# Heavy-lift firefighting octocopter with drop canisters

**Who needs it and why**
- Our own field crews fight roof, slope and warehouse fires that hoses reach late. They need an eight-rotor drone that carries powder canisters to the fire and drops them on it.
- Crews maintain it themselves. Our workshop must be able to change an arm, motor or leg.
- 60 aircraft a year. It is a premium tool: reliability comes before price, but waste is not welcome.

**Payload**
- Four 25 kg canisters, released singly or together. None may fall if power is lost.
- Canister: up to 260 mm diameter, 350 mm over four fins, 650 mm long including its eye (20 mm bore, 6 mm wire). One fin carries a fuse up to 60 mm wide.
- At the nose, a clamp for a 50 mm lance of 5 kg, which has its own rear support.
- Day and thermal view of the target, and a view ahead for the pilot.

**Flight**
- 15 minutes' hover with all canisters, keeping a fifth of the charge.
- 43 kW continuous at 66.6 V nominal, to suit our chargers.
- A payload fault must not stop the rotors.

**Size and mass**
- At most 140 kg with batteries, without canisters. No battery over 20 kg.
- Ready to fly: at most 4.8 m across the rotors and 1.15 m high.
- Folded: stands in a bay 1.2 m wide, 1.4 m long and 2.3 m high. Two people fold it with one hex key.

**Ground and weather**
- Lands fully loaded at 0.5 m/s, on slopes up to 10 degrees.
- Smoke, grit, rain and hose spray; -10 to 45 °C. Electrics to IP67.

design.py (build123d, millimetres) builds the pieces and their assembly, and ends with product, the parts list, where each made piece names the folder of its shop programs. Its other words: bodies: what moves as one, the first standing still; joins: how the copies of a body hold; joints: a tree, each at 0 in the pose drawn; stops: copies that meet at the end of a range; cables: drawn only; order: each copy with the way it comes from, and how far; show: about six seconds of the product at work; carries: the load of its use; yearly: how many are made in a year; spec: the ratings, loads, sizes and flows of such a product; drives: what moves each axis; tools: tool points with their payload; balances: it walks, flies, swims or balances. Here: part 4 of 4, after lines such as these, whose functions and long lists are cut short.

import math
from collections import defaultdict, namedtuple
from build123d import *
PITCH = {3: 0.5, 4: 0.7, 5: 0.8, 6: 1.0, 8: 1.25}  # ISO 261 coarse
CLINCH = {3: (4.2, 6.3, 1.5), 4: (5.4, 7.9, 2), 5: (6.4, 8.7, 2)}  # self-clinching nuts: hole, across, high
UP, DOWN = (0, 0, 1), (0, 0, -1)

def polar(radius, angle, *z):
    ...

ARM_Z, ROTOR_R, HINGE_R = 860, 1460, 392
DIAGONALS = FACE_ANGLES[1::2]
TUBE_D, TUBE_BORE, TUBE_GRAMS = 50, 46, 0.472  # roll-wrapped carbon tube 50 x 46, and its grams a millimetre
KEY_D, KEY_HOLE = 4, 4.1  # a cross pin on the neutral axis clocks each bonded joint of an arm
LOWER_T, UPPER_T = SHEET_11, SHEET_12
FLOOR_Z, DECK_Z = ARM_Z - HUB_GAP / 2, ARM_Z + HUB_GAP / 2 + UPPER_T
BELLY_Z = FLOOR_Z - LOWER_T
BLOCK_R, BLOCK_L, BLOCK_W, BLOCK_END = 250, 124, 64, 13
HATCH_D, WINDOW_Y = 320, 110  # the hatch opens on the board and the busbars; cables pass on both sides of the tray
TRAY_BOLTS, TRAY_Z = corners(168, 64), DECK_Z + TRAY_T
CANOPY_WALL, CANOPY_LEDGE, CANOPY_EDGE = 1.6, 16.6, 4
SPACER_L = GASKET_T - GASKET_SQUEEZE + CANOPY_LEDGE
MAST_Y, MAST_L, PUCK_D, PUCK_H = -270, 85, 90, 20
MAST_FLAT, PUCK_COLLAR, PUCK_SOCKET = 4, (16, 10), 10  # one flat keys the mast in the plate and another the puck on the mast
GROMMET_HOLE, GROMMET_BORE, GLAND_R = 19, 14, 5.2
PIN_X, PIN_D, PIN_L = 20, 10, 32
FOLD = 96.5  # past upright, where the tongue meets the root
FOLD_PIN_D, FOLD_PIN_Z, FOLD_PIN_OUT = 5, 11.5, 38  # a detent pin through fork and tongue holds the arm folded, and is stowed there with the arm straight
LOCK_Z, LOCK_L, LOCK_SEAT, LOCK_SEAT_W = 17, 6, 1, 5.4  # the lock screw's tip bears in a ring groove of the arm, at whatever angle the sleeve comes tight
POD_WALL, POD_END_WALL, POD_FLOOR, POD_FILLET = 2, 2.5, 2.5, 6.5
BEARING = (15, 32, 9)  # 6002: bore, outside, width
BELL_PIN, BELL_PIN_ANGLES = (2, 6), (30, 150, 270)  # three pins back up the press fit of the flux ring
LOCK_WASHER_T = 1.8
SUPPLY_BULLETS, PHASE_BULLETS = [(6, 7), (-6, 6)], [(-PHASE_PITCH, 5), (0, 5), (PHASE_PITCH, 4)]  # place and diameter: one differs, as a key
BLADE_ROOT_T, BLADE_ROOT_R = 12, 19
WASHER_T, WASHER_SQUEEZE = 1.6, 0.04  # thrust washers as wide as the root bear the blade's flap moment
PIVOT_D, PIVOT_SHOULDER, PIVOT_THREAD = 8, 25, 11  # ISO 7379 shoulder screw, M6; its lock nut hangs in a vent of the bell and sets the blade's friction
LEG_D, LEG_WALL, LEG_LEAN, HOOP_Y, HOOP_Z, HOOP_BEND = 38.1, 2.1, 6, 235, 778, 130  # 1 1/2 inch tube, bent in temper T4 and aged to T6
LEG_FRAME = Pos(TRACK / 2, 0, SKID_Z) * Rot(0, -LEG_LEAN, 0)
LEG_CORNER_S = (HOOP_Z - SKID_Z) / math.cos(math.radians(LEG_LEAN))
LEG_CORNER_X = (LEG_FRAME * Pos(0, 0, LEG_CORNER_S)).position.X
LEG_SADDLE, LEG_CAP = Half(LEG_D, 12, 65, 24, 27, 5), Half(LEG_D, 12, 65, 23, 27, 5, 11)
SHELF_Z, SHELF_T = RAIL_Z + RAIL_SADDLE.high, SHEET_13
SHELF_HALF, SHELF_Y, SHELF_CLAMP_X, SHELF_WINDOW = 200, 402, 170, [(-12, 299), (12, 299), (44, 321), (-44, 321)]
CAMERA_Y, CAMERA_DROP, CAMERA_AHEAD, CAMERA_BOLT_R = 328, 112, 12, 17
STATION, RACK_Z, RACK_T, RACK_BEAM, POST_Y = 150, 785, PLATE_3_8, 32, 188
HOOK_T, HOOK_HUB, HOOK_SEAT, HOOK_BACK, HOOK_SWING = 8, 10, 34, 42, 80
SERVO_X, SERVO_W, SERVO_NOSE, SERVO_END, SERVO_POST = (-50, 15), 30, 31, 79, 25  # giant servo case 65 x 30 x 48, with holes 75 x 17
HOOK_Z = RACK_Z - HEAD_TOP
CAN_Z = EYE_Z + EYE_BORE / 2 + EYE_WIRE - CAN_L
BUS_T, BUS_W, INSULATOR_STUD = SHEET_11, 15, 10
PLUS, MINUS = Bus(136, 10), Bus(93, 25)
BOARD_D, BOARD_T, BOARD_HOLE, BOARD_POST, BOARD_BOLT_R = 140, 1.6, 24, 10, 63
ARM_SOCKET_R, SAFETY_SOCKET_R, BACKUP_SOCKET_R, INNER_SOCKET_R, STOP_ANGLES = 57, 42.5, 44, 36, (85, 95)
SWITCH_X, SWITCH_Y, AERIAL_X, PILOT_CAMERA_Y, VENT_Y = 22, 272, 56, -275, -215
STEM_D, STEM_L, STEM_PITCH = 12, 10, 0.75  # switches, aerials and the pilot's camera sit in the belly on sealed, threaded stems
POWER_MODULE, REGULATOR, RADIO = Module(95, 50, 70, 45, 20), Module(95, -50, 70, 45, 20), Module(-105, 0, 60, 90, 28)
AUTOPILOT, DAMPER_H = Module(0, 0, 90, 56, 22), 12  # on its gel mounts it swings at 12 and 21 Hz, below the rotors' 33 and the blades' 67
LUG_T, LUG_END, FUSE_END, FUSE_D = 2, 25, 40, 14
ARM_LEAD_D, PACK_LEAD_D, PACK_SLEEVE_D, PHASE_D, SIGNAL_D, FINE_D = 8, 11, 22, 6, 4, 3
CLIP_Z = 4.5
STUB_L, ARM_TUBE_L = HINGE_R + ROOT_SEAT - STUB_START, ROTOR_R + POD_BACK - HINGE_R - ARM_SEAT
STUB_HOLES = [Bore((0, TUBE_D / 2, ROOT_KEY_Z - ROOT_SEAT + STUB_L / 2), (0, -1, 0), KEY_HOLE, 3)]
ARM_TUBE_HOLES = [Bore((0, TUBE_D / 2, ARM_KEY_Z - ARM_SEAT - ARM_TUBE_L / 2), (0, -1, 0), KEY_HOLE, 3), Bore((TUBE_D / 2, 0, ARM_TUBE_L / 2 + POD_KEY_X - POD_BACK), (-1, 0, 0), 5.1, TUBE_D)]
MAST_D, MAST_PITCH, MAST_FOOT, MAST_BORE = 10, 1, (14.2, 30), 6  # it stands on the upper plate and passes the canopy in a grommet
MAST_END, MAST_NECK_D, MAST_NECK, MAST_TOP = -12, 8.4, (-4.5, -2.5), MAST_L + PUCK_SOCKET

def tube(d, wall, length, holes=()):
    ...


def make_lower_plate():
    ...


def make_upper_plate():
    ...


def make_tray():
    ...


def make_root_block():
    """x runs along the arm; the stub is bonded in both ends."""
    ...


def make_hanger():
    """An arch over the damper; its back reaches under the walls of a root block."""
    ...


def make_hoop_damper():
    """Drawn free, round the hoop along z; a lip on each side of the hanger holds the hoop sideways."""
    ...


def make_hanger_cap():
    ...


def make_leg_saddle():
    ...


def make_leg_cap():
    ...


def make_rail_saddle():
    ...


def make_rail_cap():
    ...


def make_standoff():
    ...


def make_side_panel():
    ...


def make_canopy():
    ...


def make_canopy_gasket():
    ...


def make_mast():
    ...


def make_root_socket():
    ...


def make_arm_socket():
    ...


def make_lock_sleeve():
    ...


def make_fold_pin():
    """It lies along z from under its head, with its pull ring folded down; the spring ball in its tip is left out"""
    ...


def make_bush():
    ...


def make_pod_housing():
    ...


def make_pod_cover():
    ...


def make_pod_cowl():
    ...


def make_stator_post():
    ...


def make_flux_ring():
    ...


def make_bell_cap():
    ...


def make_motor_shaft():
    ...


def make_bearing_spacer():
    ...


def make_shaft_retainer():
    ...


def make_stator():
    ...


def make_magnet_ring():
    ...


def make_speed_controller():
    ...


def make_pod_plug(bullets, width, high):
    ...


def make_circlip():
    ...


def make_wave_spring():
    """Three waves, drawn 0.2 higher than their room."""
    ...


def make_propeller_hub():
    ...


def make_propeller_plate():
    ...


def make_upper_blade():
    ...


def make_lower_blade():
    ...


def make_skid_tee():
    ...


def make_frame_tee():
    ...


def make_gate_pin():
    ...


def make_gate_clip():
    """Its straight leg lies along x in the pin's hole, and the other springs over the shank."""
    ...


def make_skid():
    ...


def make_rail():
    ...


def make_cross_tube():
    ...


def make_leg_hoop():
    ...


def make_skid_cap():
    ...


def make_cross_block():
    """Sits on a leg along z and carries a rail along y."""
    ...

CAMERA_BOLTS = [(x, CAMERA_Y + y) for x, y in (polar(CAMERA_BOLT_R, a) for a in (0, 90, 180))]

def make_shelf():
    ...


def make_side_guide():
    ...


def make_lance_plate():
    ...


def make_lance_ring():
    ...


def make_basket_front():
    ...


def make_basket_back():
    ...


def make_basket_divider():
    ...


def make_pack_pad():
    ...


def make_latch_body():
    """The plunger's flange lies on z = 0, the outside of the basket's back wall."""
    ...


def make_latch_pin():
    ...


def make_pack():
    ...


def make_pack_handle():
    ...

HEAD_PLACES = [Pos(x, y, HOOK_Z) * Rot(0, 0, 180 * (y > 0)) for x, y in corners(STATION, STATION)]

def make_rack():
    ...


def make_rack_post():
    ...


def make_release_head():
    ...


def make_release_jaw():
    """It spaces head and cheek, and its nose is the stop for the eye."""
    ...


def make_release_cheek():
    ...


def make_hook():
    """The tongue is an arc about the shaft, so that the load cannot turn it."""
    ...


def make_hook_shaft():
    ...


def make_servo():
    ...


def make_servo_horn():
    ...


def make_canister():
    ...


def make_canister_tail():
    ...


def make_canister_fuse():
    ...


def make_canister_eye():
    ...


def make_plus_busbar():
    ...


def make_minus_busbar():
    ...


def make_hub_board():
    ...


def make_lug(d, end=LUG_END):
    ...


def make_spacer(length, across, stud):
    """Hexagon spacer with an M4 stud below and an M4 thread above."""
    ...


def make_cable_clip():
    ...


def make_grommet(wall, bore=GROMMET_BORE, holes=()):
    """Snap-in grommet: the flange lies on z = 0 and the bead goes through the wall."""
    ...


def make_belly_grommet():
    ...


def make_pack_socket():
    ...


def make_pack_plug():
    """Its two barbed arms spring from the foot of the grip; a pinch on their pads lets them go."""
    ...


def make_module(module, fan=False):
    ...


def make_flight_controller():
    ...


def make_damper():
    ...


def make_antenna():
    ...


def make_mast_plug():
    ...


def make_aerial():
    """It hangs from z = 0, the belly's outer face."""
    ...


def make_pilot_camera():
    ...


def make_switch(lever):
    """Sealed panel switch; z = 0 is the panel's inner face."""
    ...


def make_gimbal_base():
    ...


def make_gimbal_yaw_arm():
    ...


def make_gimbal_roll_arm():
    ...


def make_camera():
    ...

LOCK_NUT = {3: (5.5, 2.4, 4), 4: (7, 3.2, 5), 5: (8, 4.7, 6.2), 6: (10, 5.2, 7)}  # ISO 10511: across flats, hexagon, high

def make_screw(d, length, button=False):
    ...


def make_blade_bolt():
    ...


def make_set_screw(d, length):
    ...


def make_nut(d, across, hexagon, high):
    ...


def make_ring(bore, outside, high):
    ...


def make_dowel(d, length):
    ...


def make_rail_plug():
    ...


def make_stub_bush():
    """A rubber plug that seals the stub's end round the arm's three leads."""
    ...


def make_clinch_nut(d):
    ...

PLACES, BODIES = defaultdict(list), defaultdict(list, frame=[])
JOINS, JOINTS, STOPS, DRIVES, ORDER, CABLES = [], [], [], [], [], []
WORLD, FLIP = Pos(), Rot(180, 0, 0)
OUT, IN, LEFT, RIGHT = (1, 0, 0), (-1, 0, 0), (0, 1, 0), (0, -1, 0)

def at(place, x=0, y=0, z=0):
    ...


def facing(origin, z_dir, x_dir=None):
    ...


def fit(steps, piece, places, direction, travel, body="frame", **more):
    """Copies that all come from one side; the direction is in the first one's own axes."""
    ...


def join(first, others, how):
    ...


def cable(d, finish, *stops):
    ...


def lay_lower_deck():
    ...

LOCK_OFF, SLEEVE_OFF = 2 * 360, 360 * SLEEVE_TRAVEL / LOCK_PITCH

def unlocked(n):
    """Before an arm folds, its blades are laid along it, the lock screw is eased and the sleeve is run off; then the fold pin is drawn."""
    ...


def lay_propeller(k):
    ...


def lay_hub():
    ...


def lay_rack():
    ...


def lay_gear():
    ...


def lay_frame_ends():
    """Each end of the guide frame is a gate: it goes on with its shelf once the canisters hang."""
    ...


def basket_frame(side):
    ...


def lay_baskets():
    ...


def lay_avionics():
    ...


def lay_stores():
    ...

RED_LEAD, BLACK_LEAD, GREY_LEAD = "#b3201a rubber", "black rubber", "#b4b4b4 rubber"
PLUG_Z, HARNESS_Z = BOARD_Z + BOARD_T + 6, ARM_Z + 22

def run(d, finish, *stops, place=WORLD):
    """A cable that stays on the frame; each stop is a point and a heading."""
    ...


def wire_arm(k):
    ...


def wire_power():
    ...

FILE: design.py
def wire_signals():
    deck, pilot, edge, stem = TRAY_Z + 13, TRAY_Z + DAMPER_H + 10, AUTOPILOT.width / 2, BELLY_Z + STEM_L
    run(FINE_D, BLACK_LEAD, ((RADIO.x + RADIO.length / 2, 36, deck), OUT), ((-43, 46, pilot), OUT), ((-25, edge, pilot), RIGHT))
    for x, radius in ((0, INNER_SOCKET_R), (8, BACKUP_SOCKET_R)):
        run(SIGNAL_D, BLACK_LEAD, ((x, -edge, pilot), RIGHT), ((x, -WINDOW_Y + 5, DECK_Z + 5), DOWN), ((x, -WINDOW_Y + 40, HARNESS_Z - x / 2), LEFT), ((0, -radius, PLUG_Z), DOWN))
    run(SIGNAL_D, BLACK_LEAD, ((RADIO.x, -RADIO.width / 2, deck), RIGHT), ((-65, -WINDOW_Y, deck + 5), OUT), ((-30, -WINDOW_Y + 10, DECK_Z - 2), (0.2, 0.8, -0.6)),
        ((-32, -50, HARNESS_Z), (-0.5, 1, 0)), ((-ARM_SOCKET_R, 0, PLUG_Z + 12), DOWN), ((-ARM_SOCKET_R, 0, PLUG_Z), DOWN))
    run(FINE_D, BLACK_LEAD, ((-10, -edge, pilot), RIGHT), ((-10, -WINDOW_Y - 15, DECK_Z), DOWN), ((-10, -WINDOW_Y - 50, ARM_Z + 4), RIGHT), ((-4, MAST_Y + 20, ARM_Z), RIGHT),
        ((0, MAST_Y, ARM_Z + 18), UP), ((0, MAST_Y, DECK_Z + MAST_TOP - 8), UP))
    run(FINE_D, BLACK_LEAD, ((0, PILOT_CAMERA_Y, stem), UP), ((-12, PILOT_CAMERA_Y + 18, stem + 15), (-0.5, 1, 0)), ((-20, -WINDOW_Y - 50, HARNESS_Z - 8), LEFT), ((-16, -WINDOW_Y + 20, HARNESS_Z - 8), LEFT),
        ((0, -ARM_SOCKET_R, PLUG_Z), DOWN))
    for s in (1, -1):  # the aerials' coaxial leads
        run(FINE_D, BLACK_LEAD, ((RADIO.x + 12 * s, RADIO.width / 2, deck), LEFT), ((-62, WINDOW_Y - 6 * s, deck), OUT), ((-26 + 7 * s, WINDOW_Y + 22, HARNESS_Z + 5), LEFT),
            ((-24 + 9 * s, BLOCK_R - 55, HARNESS_Z + 5), LEFT), ((s * (AERIAL_X - 8), SWITCH_Y - 22, HARNESS_Z - 2), (s, 1, -0.5)), ((s * AERIAL_X, SWITCH_Y, stem), DOWN))
    for x, socket in [(SWITCH_X + 3 * s, polar(ARM_SOCKET_R, a)) for s, a in zip((1, -1), STOP_ANGLES)] + [(-SWITCH_X, (0, SAFETY_SOCKET_R))]:
        run(SIGNAL_D, BLACK_LEAD, ((x, SWITCH_Y, FLOOR_Z + 18), UP), ((x, SWITCH_Y - 35, HARNESS_Z - 6), RIGHT), ((x, WINDOW_Y - 10, HARNESS_Z - 6), RIGHT), ((*socket, PLUG_Z + 8), DOWN), ((*socket, PLUG_Z), DOWN))

    def to_board(angle, off):
        """Up through the belly and the middle of the board, and over into a socket."""
        return [("frame", Rot(0, 0, angle), point, heading) for point, heading in (((off, 0, BELLY_Z - 8), UP), ((off, 0, PLUG_Z + 4), UP), (((off + INNER_SOCKET_R) / 2, 0, PLUG_Z + 4 + (INNER_SOCKET_R - off) / 2), OUT), ((INNER_SOCKET_R, 0, PLUG_Z), DOWN))]

    for place, angle in zip(HEAD_PLACES, DIAGONALS):
        cable(FINE_D, BLACK_LEAD, ("frame", place, (sum(SERVO_X) / 2, SERVO_END, 0), LEFT), ("frame", Rot(0, 0, angle), (60, 0, HOOK_Z + 20), (-1, 0, 0.4)), *to_board(angle, GLAND_R))
    # The gimbal's lead lies in open clips on the shelf, on the back of a basket and under the hub; it is unplugged at the gimbal when that end of the frame comes off.
    shelf, beside = SHELF_Z + SHELF_T, HOOP_Y + LEG_CAP.span / 2 + 3
    clips = [("Shelf-1", Pos(SHELF_CLAMP_X, CAMERA_Y + 12, shelf)), *[("Basket back-1", basket_frame(0) * facing((0, beside, z), IN, UP)) for z in (50, 135)],
             ("Lower plate-1", facing((STATION + 28, STATION, BELLY_Z), DOWN, RIGHT))]
    for host, place in clips:
        join(host, fit(ORDER, "Cable clip", [place], UP, 12), "glue")
    held = [[("frame", place, (x, 0, CLIP_Z), OUT) for x in (-12, 12)] for _, place in clips]
    cable(SIGNAL_D, BLACK_LEAD, *[("frame", WORLD, point, heading) for point, heading in (((0, CAMERA_Y - 16, SHELF_Z), UP), ((30, CAMERA_Y - 10, shelf + 18), OUT))], *held[0],
          ("frame", WORLD, (260, CAMERA_Y + 12, shelf + CLIP_Z), OUT), *held[1], *held[2], ("frame", LEG_FRAME, (0, beside, LEG_CORNER_S - HOOP_BEND), UP),
          ("frame", WORLD, (LEG_CORNER_X - 85, HOOP_Y + 22, HOOP_Z + 6), (-1, -0.3, 0.4)), ("frame", WORLD, (STATION + 28, HOOP_Y - 20, BELLY_Z - 10), RIGHT), *held[3],
          *[("frame", WORLD, point, heading) for point, heading in (((STATION, 80, BELLY_Z - 14), (-1, -1, 0)), ((30, 0, BELLY_Z - 30), IN))], *to_board(180, 0))


lay_lower_deck()
lay_hub()
lay_rack()
lay_gear()
lay_baskets()
lay_avionics()
for k in range(8):
    lay_propeller(k)
    wire_arm(k)
lay_stores()
lay_frame_ends()
wire_power()
wire_signals()


def copies(piece, shape):
    return [place * shape for place in PLACES[piece]]


if __name__ == "__main__":
    assembly = Compound(children=[
        *copies("Lower plate", make_lower_plate()),  # Lower plate
        *copies("Upper plate", make_upper_plate()),  # Upper plate
        *copies("Tray", make_tray()),  # Tray
        *copies("Root block", make_root_block()),  # Root block
        *copies("Standoff", make_standoff()),  # Standoff
        *copies("Side panel", make_side_panel()),  # Side panel
        *copies("Canopy", make_canopy()),  # Canopy
        *copies("Canopy gasket", make_canopy_gasket()),  # Canopy gasket
        *copies("Mast", make_mast()),  # Mast
        *copies("Root socket", make_root_socket()),  # Root socket
        *copies("Arm socket", make_arm_socket()),  # Arm socket
        *copies("Lock sleeve", make_lock_sleeve()),  # Lock sleeve
        *copies("Bush", make_bush()),  # Bush
        *copies("Pod housing", make_pod_housing()),  # Pod housing
        *copies("Pod cover", make_pod_cover()),  # Pod cover
        *copies("Pod cowl", make_pod_cowl()),  # Pod cowl
        *copies("Stator post", make_stator_post()),  # Stator post
        *copies("Flux ring", make_flux_ring()),  # Flux ring
        *copies("Bell cap", make_bell_cap()),  # Bell cap
        *copies("Motor shaft", make_motor_shaft()),  # Motor shaft
        *copies("Bearing spacer", make_bearing_spacer()),  # Bearing spacer
        *copies("Shaft retainer", make_shaft_retainer()),  # Shaft retainer
        *copies("Propeller hub", make_propeller_hub()),  # Propeller hub
        *copies("Propeller plate", make_propeller_plate()),  # Propeller plate
        *copies("Hanger", make_hanger()),  # Hanger
        *copies("Hanger cap", make_hanger_cap()),  # Hanger cap
        *copies("Leg hoop", make_leg_hoop()),  # Leg hoop
        *copies("Hoop damper", make_hoop_damper()),  # Hoop damper
        *copies("Skid", make_skid()),  # Skid
        *copies("Skid tee", make_skid_tee()),  # Skid tee
        *copies("Skid cap", make_skid_cap()),  # Skid cap
        *copies("Cross block", make_cross_block()),  # Cross block
        *copies("Leg saddle", make_leg_saddle()),  # Leg saddle
        *copies("Leg cap", make_leg_cap()),  # Leg cap
        *copies("Rail", make_rail()),  # Rail
        *copies("Cross tube", make_cross_tube()),  # Cross tube
        *copies("Frame tee", make_frame_tee()),  # Frame tee
        *copies("Rail saddle", make_rail_saddle()),  # Rail saddle
        *copies("Rail cap", make_rail_cap()),  # Rail cap
        *copies("Shelf", make_shelf()),  # Shelf
        *copies("Side guide", make_side_guide()),  # Side guide
        *copies("Lance plate", make_lance_plate()),  # Lance plate
        *copies("Lance ring", make_lance_ring()),  # Lance ring
        *copies("Basket front", make_basket_front()),  # Basket front
        *copies("Basket back", make_basket_back()),  # Basket back
        *copies("Basket divider", make_basket_divider()),  # Basket divider
        *copies("Pack pad", make_pack_pad()),  # Pack pad
        *copies("Rack", make_rack()),  # Rack
        *copies("Rack post", make_rack_post()),  # Rack post
        *copies("Release head", make_release_head()),  # Release head
        *copies("Release jaw", make_release_jaw()),  # Release jaw
        *copies("Release cheek", make_release_cheek()),  # Release cheek
        *copies("Hook", make_hook()),  # Hook
        *copies("Hook shaft", make_hook_shaft()),  # Hook shaft
        *copies("Plus busbar", make_plus_busbar()),  # Plus busbar
        *copies("Minus busbar", make_minus_busbar()),  # Minus busbar
        *copies("Hub board", make_hub_board()),  # Hub board
        *copies("Nose panel", make_side_panel()),  # Nose panel
        *copies("Stub tube", tube(TUBE_D, (TUBE_D - TUBE_BORE) / 2, STUB_L, STUB_HOLES)),  # Stub tube
        *copies("Arm tube", tube(TUBE_D, (TUBE_D - TUBE_BORE) / 2, ARM_TUBE_L, ARM_TUBE_HOLES)),  # Arm tube
        *copies("Stator", make_stator()),  # Stator
        *copies("Magnet ring", make_magnet_ring()),  # Magnet ring
        *copies("Speed controller", make_speed_controller()),  # Speed controller
        *copies("Supply plug", make_pod_plug(SUPPLY_BULLETS, 25, 15)),  # Supply plug
        *copies("Phase plug", make_pod_plug(PHASE_BULLETS, 23, 12)),  # Phase plug
        *copies("Upper blade", make_upper_blade()),  # Upper blade
        *copies("Lower blade", make_lower_blade()),  # Lower blade
        *copies("Pack", make_pack()),  # Pack
        *copies("Pack handle", make_pack_handle()),  # Pack handle
        *copies("Pack socket", make_pack_socket()),  # Pack socket
        *copies("Pack plug", make_pack_plug()),  # Pack plug
        *copies("Latch body", make_latch_body()),  # Latch body
        *copies("Latch pin", make_latch_pin()),  # Latch pin
        *copies("Fold pin", make_fold_pin()),  # Fold pin
        *copies("Gate pin", make_gate_pin()),  # Gate pin
        *copies("Gate clip", make_gate_clip()),  # Gate clip
        *copies("Servo", make_servo()),  # Servo
        *copies("Servo horn", make_servo_horn()),  # Servo horn
        *copies("Canister", make_canister()),  # Canister
        *copies("Canister tail", make_canister_tail()),  # Canister tail
        *copies("Canister fuse", make_canister_fuse()),  # Canister fuse
        *copies("Canister eye", make_canister_eye()),  # Canister eye
        *copies("Flight controller", make_flight_controller()),  # Flight controller
        *copies("Damper", make_damper()),  # Damper
        *copies("Antenna", make_antenna()),  # Antenna
        *copies("Mast plug", make_mast_plug()),  # Mast plug
        *copies("Aerial", make_aerial()),  # Aerial
        *copies("Pilot camera", make_pilot_camera()),  # Pilot camera
        *copies("Gimbal base", make_gimbal_base()),  # Gimbal base
        *copies("Gimbal yaw arm", make_gimbal_yaw_arm()),  # Gimbal yaw arm
        *copies("Gimbal roll arm", make_gimbal_roll_arm()),  # Gimbal roll arm
        *copies("Camera", make_camera()),  # Camera
        *copies("Blade bolt", make_blade_bolt()),  # Blade bolt
        *copies("Stub bush", make_stub_bush()),  # Stub bush
        *copies("Cable clip", make_cable_clip()),  # Cable clip
        *copies("Power module", make_module(POWER_MODULE)),  # Power module
        *copies("Regulator", make_module(REGULATOR)),  # Regulator
        *copies("Radio", make_module(RADIO, fan=True)),  # Radio
        *copies("Stop button", make_switch(lever=False)),  # Stop button
        *copies("Safety switch", make_switch(lever=True)),  # Safety switch
        *copies("Switch nut", make_nut(STEM_D, 15, 2.5, 2.5)),  # Switch nut
        *copies("Arm lug", make_lug(8)),  # Arm lug
        *copies("Arm fuse", make_lug(FUSE_D, FUSE_END)),  # Arm fuse
        *copies("Pack lug", make_lug(11)),  # Pack lug
        *copies("Avionics lug", make_lug(4)),  # Avionics lug
        *copies("Avionics fuse", make_lug(8, FUSE_END)),  # Avionics fuse
        *copies("Low insulator", make_spacer(PLUS.lift, 10, INSULATOR_STUD)),  # Low insulator
        *copies("High insulator", make_spacer(MINUS.lift, 10, INSULATOR_STUD)),  # High insulator
        *copies("Canopy spacer", make_spacer(SPACER_L, 7, 10)),  # Canopy spacer
        *copies("Servo spacer", make_spacer(SERVO_POST, 7, 8)),  # Servo spacer
        *copies("Belly grommet", make_belly_grommet()),  # Belly grommet
        *copies("Vent plug", make_grommet(LOWER_T, 0)),  # Vent plug
        *copies("Phase grommet", make_grommet(POD_FLOOR)),  # Phase grommet
        *copies("Mast grommet", make_grommet(CANOPY_WALL)),  # Mast grommet
        *copies("Bearing outer ring", make_ring(21, BEARING[1], BEARING[2])),  # Bearing outer ring
        *copies("Bearing inner ring", make_ring(BEARING[0], 20.4, BEARING[2])),  # Bearing inner ring
        *copies("Circlip", make_circlip()),  # Circlip
        *copies("Wave spring", make_wave_spring()),  # Wave spring
        *copies("Blade washer", make_ring(PIVOT_D + 0.4, 2 * BLADE_ROOT_R, WASHER_T)),  # Blade washer
        *copies("Hinge pin", make_dowel(PIN_D, PIN_L)),  # Hinge pin
        *copies("Hook pin", make_dowel(3, 2 * HOOK_HUB)),  # Hook pin

        *copies("Root key", make_dowel(KEY_D, 12)),  # Root key
        *copies("Arm key", make_dowel(KEY_D, 8)),  # Arm key
        *copies("Lock screw", make_set_screw(5, LOCK_L)),  # Lock screw
        *copies("Puck screw", make_set_screw(3, 4)),  # Puck screw
        *copies("Board standoff", make_ring(3, 4.2, BOARD_POST)),  # Board standoff
        *copies("Rail plug", make_rail_plug()),  # Rail plug
        *copies("Clinch nut M3", make_clinch_nut(3)),  # Clinch nut M3
        *copies("Clinch nut M4", make_clinch_nut(4)),  # Clinch nut M4
        *copies("Clinch nut M5", make_clinch_nut(5)),  # Clinch nut M5
        *copies("Mast washer", make_ring(10.5, 20, 2)),  # Mast washer
        *copies("Mast nut", make_nut(MAST_D, 16, 5, 5)),  # Mast nut
        *copies("Sealing washer", make_ring(4.3, 9, 0.8)),  # Sealing washer
        *copies("Lock washer", make_ring(6.5, 10.8, LOCK_WASHER_T)),  # Lock washer
        *copies("Drive pin", make_dowel(3, 8)),  # Drive pin
        *copies("Bell pin", make_dowel(*BELL_PIN)),  # Bell pin
        *copies("Lock nut M3", make_nut(3, *LOCK_NUT[3])),  # Lock nut M3
        *copies("Lock nut M4", make_nut(4, *LOCK_NUT[4])),  # Lock nut M4
        *copies("Lock nut M5", make_nut(5, *LOCK_NUT[5])),  # Lock nut M5
        *copies("Lock nut M6", make_nut(6, *LOCK_NUT[6])),  # Lock nut M6
        *copies("Button screw M4x8", make_screw(4, 8, button=True)),  # Button screw M4x8
        *copies("Button screw M4x10", make_screw(4, 10, button=True)),  # Button screw M4x10
        *copies("Button screw M4x12", make_screw(4, 12, button=True)),  # Button screw M4x12
        *copies("Button screw M5x16", make_screw(5, 16, button=True)),  # Button screw M5x16
        *copies("Button screw M5x40", make_screw(5, 40, button=True)),  # Button screw M5x40
        *copies("Button screw M6x12", make_screw(6, 12, button=True)),  # Button screw M6x12
        *copies("Button screw M6x16", make_screw(6, 16, button=True)),  # Button screw M6x16
        *copies("Button screw M6x25", make_screw(6, 25, button=True)),  # Button screw M6x25
        *copies("Cap screw M3x6", make_screw(3, 6)),  # Cap screw M3x6
        *copies("Cap screw M3x8", make_screw(3, 8)),  # Cap screw M3x8
        *copies("Cap screw M3x10", make_screw(3, 10)),  # Cap screw M3x10
        *copies("Cap screw M3x12", make_screw(3, 12)),  # Cap screw M3x12
        *copies("Cap screw M4x10", make_screw(4, 10)),  # Cap screw M4x10
        *copies("Cap screw M4x12", make_screw(4, 12)),  # Cap screw M4x12
        *copies("Cap screw M4x16", make_screw(4, 16)),  # Cap screw M4x16
        *copies("Cap screw M4x20", make_screw(4, 20)),  # Cap screw M4x20
        *copies("Cap screw M4x25", make_screw(4, 25)),  # Cap screw M4x25
        *copies("Cap screw M4x45", make_screw(4, 45)),  # Cap screw M4x45
        *copies("Cap screw M5x8", make_screw(5, 8)),  # Cap screw M5x8
        *copies("Cap screw M5x12", make_screw(5, 12)),  # Cap screw M5x12
        *copies("Cap screw M5x20", make_screw(5, 20)),  # Cap screw M5x20
        *copies("Cap screw M5x25", make_screw(5, 25)),  # Cap screw M5x25
        *copies("Cap screw M5x40", make_screw(5, 40)),  # Cap screw M5x40
        *copies("Cap screw M5x55", make_screw(5, 55)),  # Cap screw M5x55
        *copies("Cap screw M6x16", make_screw(6, 16)),  # Cap screw M6x16
        *copies("Cap screw M6x20", make_screw(6, 20)),  # Cap screw M6x20
    ])

AL7075, AL6061, AL5052 = "aluminium 7075-T6", "aluminium 6061-T6", "aluminium 5052-H32"
BLACK, GREY, RED, BRIGHT = "#1d1e20 anodised aluminium", "#3d3f42 anodised aluminium", "#e8251c anodised aluminium", "aluminium"
GREY_PLASTIC, GREY_PAINT, CARBON = "#3d3f42 plastic", "#45474a paint", "#262524 plastic"
MOTOR_KIT = "frameless brushless outrunner motor 128 x 25, 36 slots 42 poles, 45 rpm/V, 67 V 95 A, 145 A peak, potted windings"
PACK = "lithium battery pack 18S 66.6 V 46 Ah with 300 A fuse, protection board, thermistor and lead, IP67"
PACK_CONNECTOR = "anti-spark battery connector, 2 poles, keyed, with pinch latch, 100 V 350 A, IP67"
SERVO = "sealed geared servo 12 V 4 A, 10 N m, with power-off brake, position output and 20 mm disc horn, drilled 3.1, IP67"
LATCH = "flanged indexing plunger 8 x 12 with spring and rest position"
CANISTER = "dry powder extinguishing canister 25 kg"
GIMBAL = "three-axis brushless motor gimbal with 14x zoom and thermal camera, 12 V 15 W, IP67"


def made(folder, material, finish, **more):
    return {"folder": folder, "material": material, "finish": finish, **more}


def bought(name, material, finish, grams, **more):
    return {"bought": name, "material": material, "finish": finish, "grams": grams, **more}


def thread(male, d, start, end, pitch=None, x=0, y=0):
    return {"male": male, "d": d, "pitch": pitch or PITCH[d], "from": [x, y, start], "to": [x, y, end]}


def spacer_threads(length, stud):
    return [thread(True, 4, 0, -stud), thread(False, 4, length, length - 7)]


def each(name, count, value):
    return {f"{name} {n + 1}": value for n in range(count)}


product = {
    "name": "Heavy-lift firefighting octocopter",
    "yearly": 60,
    "pieces": {
        "Lower plate": made("lower_plate", AL7075, BLACK),
        "Upper plate": made("upper_plate", AL7075, BLACK),
        "Tray": made("tray", AL5052, BLACK),
        "Root block": made("root_block", AL7075, BLACK),
        "Standoff": made("standoff", AL6061, RED),
        "Side panel": made("side_panel", AL5052, BLACK),
        "Canopy": made("canopy", "ASA", "#e8251c plastic"),
        "Canopy gasket": made("canopy_gasket", "foam", "black foam"),
        "Bush": made("bush", "phosphor bronze", "bronze"),
        "Pod housing": made("pod_housing", AL7075, GREY),
        "Pod cover": made("pod_cover", "PA6-GF30", GREY_PLASTIC),
        "Pod cowl": made("pod_cowl", "PA6-GF30", GREY_PLASTIC),
        "Stator post": made("stator_post", AL7075, BLACK),
        "Flux ring": made("flux_ring", "mild steel S235", "#3d3f42 paint"),
        "Bell cap": made("bell_cap", AL7075, GREY),
        "Motor shaft": made("motor_shaft", "stainless steel 420", "stainless steel"),
        "Bearing spacer": made("bearing_spacer", AL7075, BRIGHT),
        "Shaft retainer": made("shaft_retainer", "stainless steel 303", "stainless steel"),
        "Propeller hub": made("propeller_hub", AL7075, BLACK),
        "Propeller plate": made("propeller_plate", AL7075, BLACK),
        "Hanger": made("hanger", AL6061, BLACK),
        "Hanger cap": made("hanger_cap", AL6061, BLACK),
        "Leg hoop": made("leg_hoop", AL6061, BLACK),
        "Hoop damper": made("hoop_damper", "rubber EPDM", "black rubber"),
        "Skid": made("skid", AL6061, BLACK),
        "Skid tee": made("skid_tee", AL6061, BRIGHT),
        "Skid cap": made("skid_cap", "rubber EPDM", "#58595c rubber"),
        "Cross block": made("cross_block", AL6061, BLACK),
        "Leg saddle": made("leg_saddle", AL6061, BLACK),
        "Leg cap": made("leg_cap", AL6061, BLACK),
        "Rail": made("rail", AL6061, BLACK),
        "Cross tube": made("cross_tube", AL6061, BLACK),
        "Frame tee": made("frame_tee", AL6061, BRIGHT),
        "Rail saddle": made("rail_saddle", AL6061, BLACK),
        "Rail cap": made("rail_cap", AL6061, BLACK),
        "Shelf": made("shelf", AL7075, BLACK),
        "Side guide": made("side_guide", AL7075, BLACK),
        "Lance plate": made("lance_plate", AL5052, BLACK),
        "Lance ring": made("lance_ring", AL6061, BLACK),
        "Basket front": made("basket_front", AL5052, GREY_PAINT),
        "Basket back": made("basket_back", AL5052, GREY_PAINT),
        "Basket divider": made("basket_divider", AL5052, GREY_PAINT),
        "Pack pad": made("pack_pad", "foam", "black foam"),
        "Rack": made("rack", AL7075, BLACK),
        "Rack post": made("rack_post", AL6061, BRIGHT),
        "Release head": made("release_head", AL7075, BRIGHT),
        "Release jaw": made("release_jaw", AL7075, BRIGHT),
        "Release cheek": made("release_cheek", AL7075, BRIGHT),
        "Hook": made("hook", "stainless steel 17-4PH", "stainless steel"),  # aged to H1150
        "Hook shaft": made("hook_shaft", "stainless steel 303", "stainless steel"),
        "Plus busbar": made("plus_busbar", "copper", "copper"),
        "Minus busbar": made("minus_busbar", "copper", "copper"),
        "Hub board": made("hub_board", "FR4", "green"),
        "Nose panel": made("side_panel", AL5052, RED),
        "Root socket": made("root_socket", AL7075, BLACK),
        "Arm socket": made("arm_socket", AL7075, BLACK),
        "Mast": made("mast", AL6061, BLACK, threads=[thread(True, MAST_D, MAST_END, MAST_NECK[0], MAST_PITCH)]),
        "Lock sleeve": made("lock_sleeve", AL7075, GREY),
        "Stub tube": bought(f"carbon fibre tube 50 x 46 x {STUB_L}, cut and drilled", "carbon fibre", CARBON, round(TUBE_GRAMS * STUB_L)),
        "Arm tube": bought(f"carbon fibre tube 50 x 46 x {ARM_TUBE_L}, cut and drilled", "carbon fibre", CARBON, round(TUBE_GRAMS * ARM_TUBE_L)),
        "Stator": bought(MOTOR_KIT, "copper", "copper", 1210),
        "Magnet ring": bought(MOTOR_KIT, "steel", "nickel", 220),
        "Speed controller": bought("potted motor speed controller 18S, 100 A, 150 A peak, with pulse, CAN and enable inputs, IP67", "aluminium", BLACK, 350),
        "Supply plug": bought("sealed keyed plug, 2 poles 150 A and 5 signal pins", "PA6-GF30 V0", "black plastic", 14),
        "Phase plug": bought("sealed keyed plug, 3 poles 150 A peak", "PA6-GF30 V0", "black plastic", 11),
        "Upper blade": bought("carbon folding propeller blade 55 x 18 inch, tractor", "carbon fibre", CARBON, 230),
        "Lower blade": bought("carbon folding propeller blade 55 x 18 inch, pusher", "carbon fibre", CARBON, 230),
        "Pack": bought(PACK, "PC", "#8c8e91 plastic", 14900),
        "Pack handle": bought(PACK, "PA6", "#2b2e3a plastic", 100),
        "Pack socket": bought(PACK_CONNECTOR, "PA6-GF30 V0", "black plastic", 80),
        "Pack plug": bought(PACK_CONNECTOR, "PA6-GF30 V0", "#c8c8c8 plastic", 70),
        "Latch body": bought(LATCH, "aluminium", BLACK, 14),
        "Latch pin": bought(LATCH, "stainless steel 303", "stainless steel", 18),
        "Fold pin": bought("detent pin 5 x 33 with pull ring and lanyard", "stainless steel 303", "stainless steel", 7),
        "Gate pin": bought("clevis pin 5 x 43 with cross hole and lanyard", "stainless steel 303", "stainless steel", 7.5),
        "Gate clip": bought("spring cotter clip 1.1 for a 5 mm pin, with lanyard", "stainless spring steel 301", "stainless steel", 0.5, flexible=True),
        "Servo": bought(SERVO, "aluminium", BLACK, 190),
        "Servo horn": bought(SERVO, "aluminium", BRIGHT, 5),
        "Canister": bought(CANISTER, "HDPE", "#f02a14 plastic", 23600, prop=True),
        "Canister tail": bought(CANISTER, "HDPE", "white plastic", 1300, prop=True),
        "Canister fuse": bought(CANISTER, "ABS", "#3d3f42 plastic", 70, prop=True),
        "Canister eye": bought(CANISTER, "steel", "stainless steel", 30, prop=True),
        "Flight controller": bought("flight controller with inertial unit and two supply inputs, 5 V 3 W", "aluminium", GREY, 110),
        "Damper": bought("silicone gel vibration mount M3, 8 x 12, 0.5 N/mm", "silicone", "black rubber", 2, threads=[thread(True, 3, 0, -5), thread(False, 3, DAMPER_H, DAMPER_H - 5)]),
        "Power module": bought("power module 90 V to 5 V 5 A and 12 V 3 A, fused, with voltage sensing", "aluminium", BLACK, 80),
        "Regulator": bought("step-down regulator 90 V to 12 V 20 A and 5 V 3 A, fused", "aluminium", BLACK, 130),
        "Radio": bought("data and video radio 2.4/5.8 GHz with fan, 12 V 12 W", "aluminium", BLACK, 140),
        "Antenna": bought("satellite antenna and compass puck, 5 V, IP67", "ASA", "white plastic", 70,
                          threads=[{"male": False, "d": 3, "pitch": PITCH[3], **{end: [x, 0, -PUCK_COLLAR[1] / 2] for end, x in (("from", PUCK_COLLAR[0] / 2), ("to", MAST_FLAT))}}]),
        "Mast plug": bought("sealed keyed plug 6 mm, 6 poles", "PA6", "black plastic", 1),
        "Aerial": bought("whip aerial 2.4/5.8 GHz with M12 bulkhead, IP67", "ABS", "black plastic", 16, threads=[thread(True, STEM_D, STEM_L, 0, STEM_PITCH)]),
        "Pilot camera": bought("wide-angle pilot camera with M12 bulkhead, 12 V 2 W, IP67", "aluminium", BLACK, 30, threads=[thread(True, STEM_D, STEM_L, 0, STEM_PITCH)]),
        "Gimbal base": bought(GIMBAL, "aluminium", BLACK, 160, threads=[thread(False, 3, 0, -7, x=x, y=y - CAMERA_Y) for x, y in CAMERA_BOLTS]),
        "Gimbal yaw arm": bought(GIMBAL, "aluminium", BLACK, 120),
        "Gimbal roll arm": bought(GIMBAL, "aluminium", BLACK, 90),
        "Camera": bought(GIMBAL, "aluminium", GREY, 280),
        "Stop button": bought("latching stop button M12, 2 poles, normally closed, IP67, 24 V 2 A", "steel", "red plastic", 15, threads=[thread(True, STEM_D, 0, -STEM_L, STEM_PITCH)]),
        "Safety switch": bought("toggle switch M12, IP67, 24 V 20 A", "steel", "stainless steel", 18, threads=[thread(True, STEM_D, 0, -STEM_L, STEM_PITCH)]),
        "Switch nut": bought("panel nut M12 x 0.75", "brass", "nickel", 2, threads=[thread(False, STEM_D, 0, 2.5, STEM_PITCH)]),
        "Arm lug": bought("crimp cable lug 16 mm2 M5", "copper", "tin", 5),
        "Arm fuse": bought("sealed in-line fuse 150 A 125 V DC with cable lug M5", "copper", "tin", 26),
        "Pack lug": bought("crimp cable lug 35 mm2 M5", "copper", "tin", 10),
        "Avionics lug": bought("crimp cable lug 1.5 mm2 M5", "copper", "tin", 2),
        "Avionics fuse": bought("sealed in-line fuse 10 A 125 V DC with cable lug M5", "copper", "tin", 8),
        "Low insulator": bought("insulating hexagon spacer M4 x 10, brass stud and insert", "PA6-GF30 V0", "black plastic", 2, threads=spacer_threads(PLUS.lift, INSULATOR_STUD)),
        "High insulator": bought("insulating hexagon spacer M4 x 25, brass stud and insert", "PA6-GF30 V0", "black plastic", 4, threads=spacer_threads(MINUS.lift, INSULATOR_STUD)),
        "Canopy spacer": bought("hexagon spacer M4 x 20, male-female", "aluminium", BRIGHT, 3, threads=spacer_threads(SPACER_L, 10)),
        "Servo spacer": bought("hexagon spacer M4 x 25, male-female", "aluminium", BRIGHT, 3, threads=spacer_threads(SERVO_POST, 8)),
        "Rail plug": bought("ribbed tube plug 1 1/4 inch", "LDPE", "black plastic", 3),
        "Stub bush": bought("cable seal for a 46 mm bore, holes 8, 8 and 4", "rubber EPDM", "black rubber", 11),
        "Cable clip": bought("self-adhesive cable clip 4 mm", "PA6", "black plastic", 1),
        "Belly grommet": bought("sealing grommet 19 for five cables and a 3 mm wall", "rubber EPDM", "black rubber", 3),
        "Vent plug": bought("snap-in membrane vent 19 for a 3 mm wall, IP67", "TPE", "black rubber", 2),
        "Mast grommet": bought("cable grommet 19 x 14 for a 1.6 mm wall", "rubber EPDM", "black rubber", 2),
        "Phase grommet": bought("cable grommet 19 x 14 for a 2.5 mm wall", "silicone", "black rubber", 2),
        "Blade bolt": bought("shoulder screw ISO 7379 8 x 25, M6, grade 12.9, zinc flake", "steel", "zinc steel", 17, threads=[thread(True, 6, -PIVOT_SHOULDER - PIVOT_THREAD, -PIVOT_SHOULDER)]),
        "Lock washer": bought("wedge-lock washer pair M6", "stainless steel 316", "stainless steel", 1),
        "Bearing outer ring": {"bought": "BEARING 6002"},
        "Bearing inner ring": {"bought": "BEARING 6002"},
        "Circlip": bought("circlip DIN 472 32 x 1.2", "stainless spring steel 301", "stainless steel", 2.2, flexible=True),
        "Wave spring": bought("wave spring washer for a 32 mm bearing seat, 3 free, 60 N at 2", "stainless spring steel 301", "stainless steel", 0.8, flexible=True),
        "Blade washer": bought("thrust washer 8.4 x 38 x 1.6, glass-filled nylon", "PA6-GF30", "black plastic", 2.3),
        "Root key": {"bought": f"ISO2338 {KEY_D}x12", "finish": "stainless steel"},
        "Arm key": {"bought": f"ISO2338 {KEY_D}x8", "finish": "stainless steel"},
        "Puck screw": {"bought": "ISO4026 M3x4", "finish": "stainless steel"},
        "Hinge pin": {"bought": f"ISO2338 {PIN_D}x{PIN_L}", "finish": "stainless steel"},
        "Hook pin": {"bought": "ISO2338 3x20", "finish": "stainless steel"},
        "Drive pin": {"bought": "ISO2338 3x8", "finish": "stainless steel"},
        "Bell pin": {"bought": "ISO2338 2x6", "finish": "stainless steel"},
        "Sealing washer": {"bought": "NYLON M4"},
        "Lock screw": {"bought": f"ISO4026 M5x{LOCK_L}", "finish": "stainless steel"},
        "Board standoff": {"bought": "STANDOFF M3x10"},
        **{f"Clinch nut M{d}": {"bought": f"CLINCH M{d}"} for d in CLINCH},
        "Mast washer": {"bought": "ISO7089 M10", "finish": "stainless steel"},
        "Mast nut": {"bought": "ISO4035 M10x1", "finish": "stainless steel"},
        **{name: {"bought": f"{standard} {name.split()[-1]}", "finish": "stainless steel"} for name in PLACES
           for kind, standard in (("Cap screw", "ISO4762"), ("Button screw", "ISO7380"), ("Lock nut", "ISO10511")) if name.startswith(kind)},
    },
    "bodies": BODIES,
    # Every screw in a tapped hole goes in with thread-locker, which is not listed as a join
    "joins": JOINS,
    "joints": JOINTS,
    "stops": STOPS,
    "drives": DRIVES,
    "tools": [{"on": f"Hook-{n}", "at": at(place), "payload_kg": 25} for n, place in enumerate(HEAD_PLACES, 1)],
    "carries": [{"on": [f"Hook-{n}"], "newtons": 250} for n in range(1, 5)],
    "balances": True,
    # 66.6 V bus, 470 A in hover with four canisters, 1100 A for seconds at full thrust: four fused packs, each on a 35 mm2 lead and a 350 A plug, feed the two busbars.
    #   Each speed controller takes 60 A (140 A peak) through its own 150 A fuse, on two 16 mm2 leads through its arm's hinge, and drives its stator on three 10 mm2 phase leads.
    #   The power module and the regulator each have a 10 A fuse of their own on the plus busbar.
    # Flight 12 V, 3 A, from the power module, and payload 12 V, 20 A, from the regulator, each come to the hub board on their own two leads.
    #   Enable: each rail feeds it through its own fuse, pole of the stop button and diode, so that either alone keeps the rotors running; a capacitor bridges 40 ms.
    #     A five-core lead takes it, behind a resistor, to each speed controller, with that motor's own throttle pulse and the CAN pair, which only reports, at 250 kbit/s.
    #     The stop button locks the drives out while the crew works; with the rotors turning they are stopped over the radio.
    #   The radio is fed from both rails through diodes and its own fuse, and the pilot camera from the flight rail through another. Two coaxial leads join the radio to the aerials under the belly.
    #   Payload, 17 A peak: the gimbal and each hook's servo have a fuse of their own. The safety switch arms the servos, whose brakes hold without power.
    # 5 V: the power module and, as its back-up, the regulator feed the flight controller, which feeds and reads the antenna puck and talks to the radio and, on two leads, to the hub board.
    "cables": CABLES,
    "order": ORDER,
    "show": [
        {"move": {**each("rotor", 8, 720), "camera pitch": -70, "camera yaw": 50, "camera roll": 15}, "seconds": 1.6, "steady": True},
        {"move": {**each("rotor", 8, 1080), **each("hook", 4, HOOK_SWING)}, "seconds": 0.8, "steady": True},
        {"move": {**each("rotor", 8, 1440), **each("canister", 4, CAN_Z)}, "seconds": 0.8, "steady": True},
        {"move": each("lock", 8, LOCK_OFF), "seconds": 0.2},
        {"move": {name: value for n in range(1, 9) for name, value in unlocked(n).items()}, "seconds": 1},
        {"move": each("fold pin", 8, FOLD_PIN_OUT), "seconds": 0.2},
        {"move": each("arm", 8, FOLD), "seconds": 1.5},
        {"move": each("fold pin", 8, 0), "seconds": 0.2},
    ],
    "spec": {"grams": 109900, "size": [None, None, 1000], "volts": 66.6, "watts": 43000, "ip": 67},
}
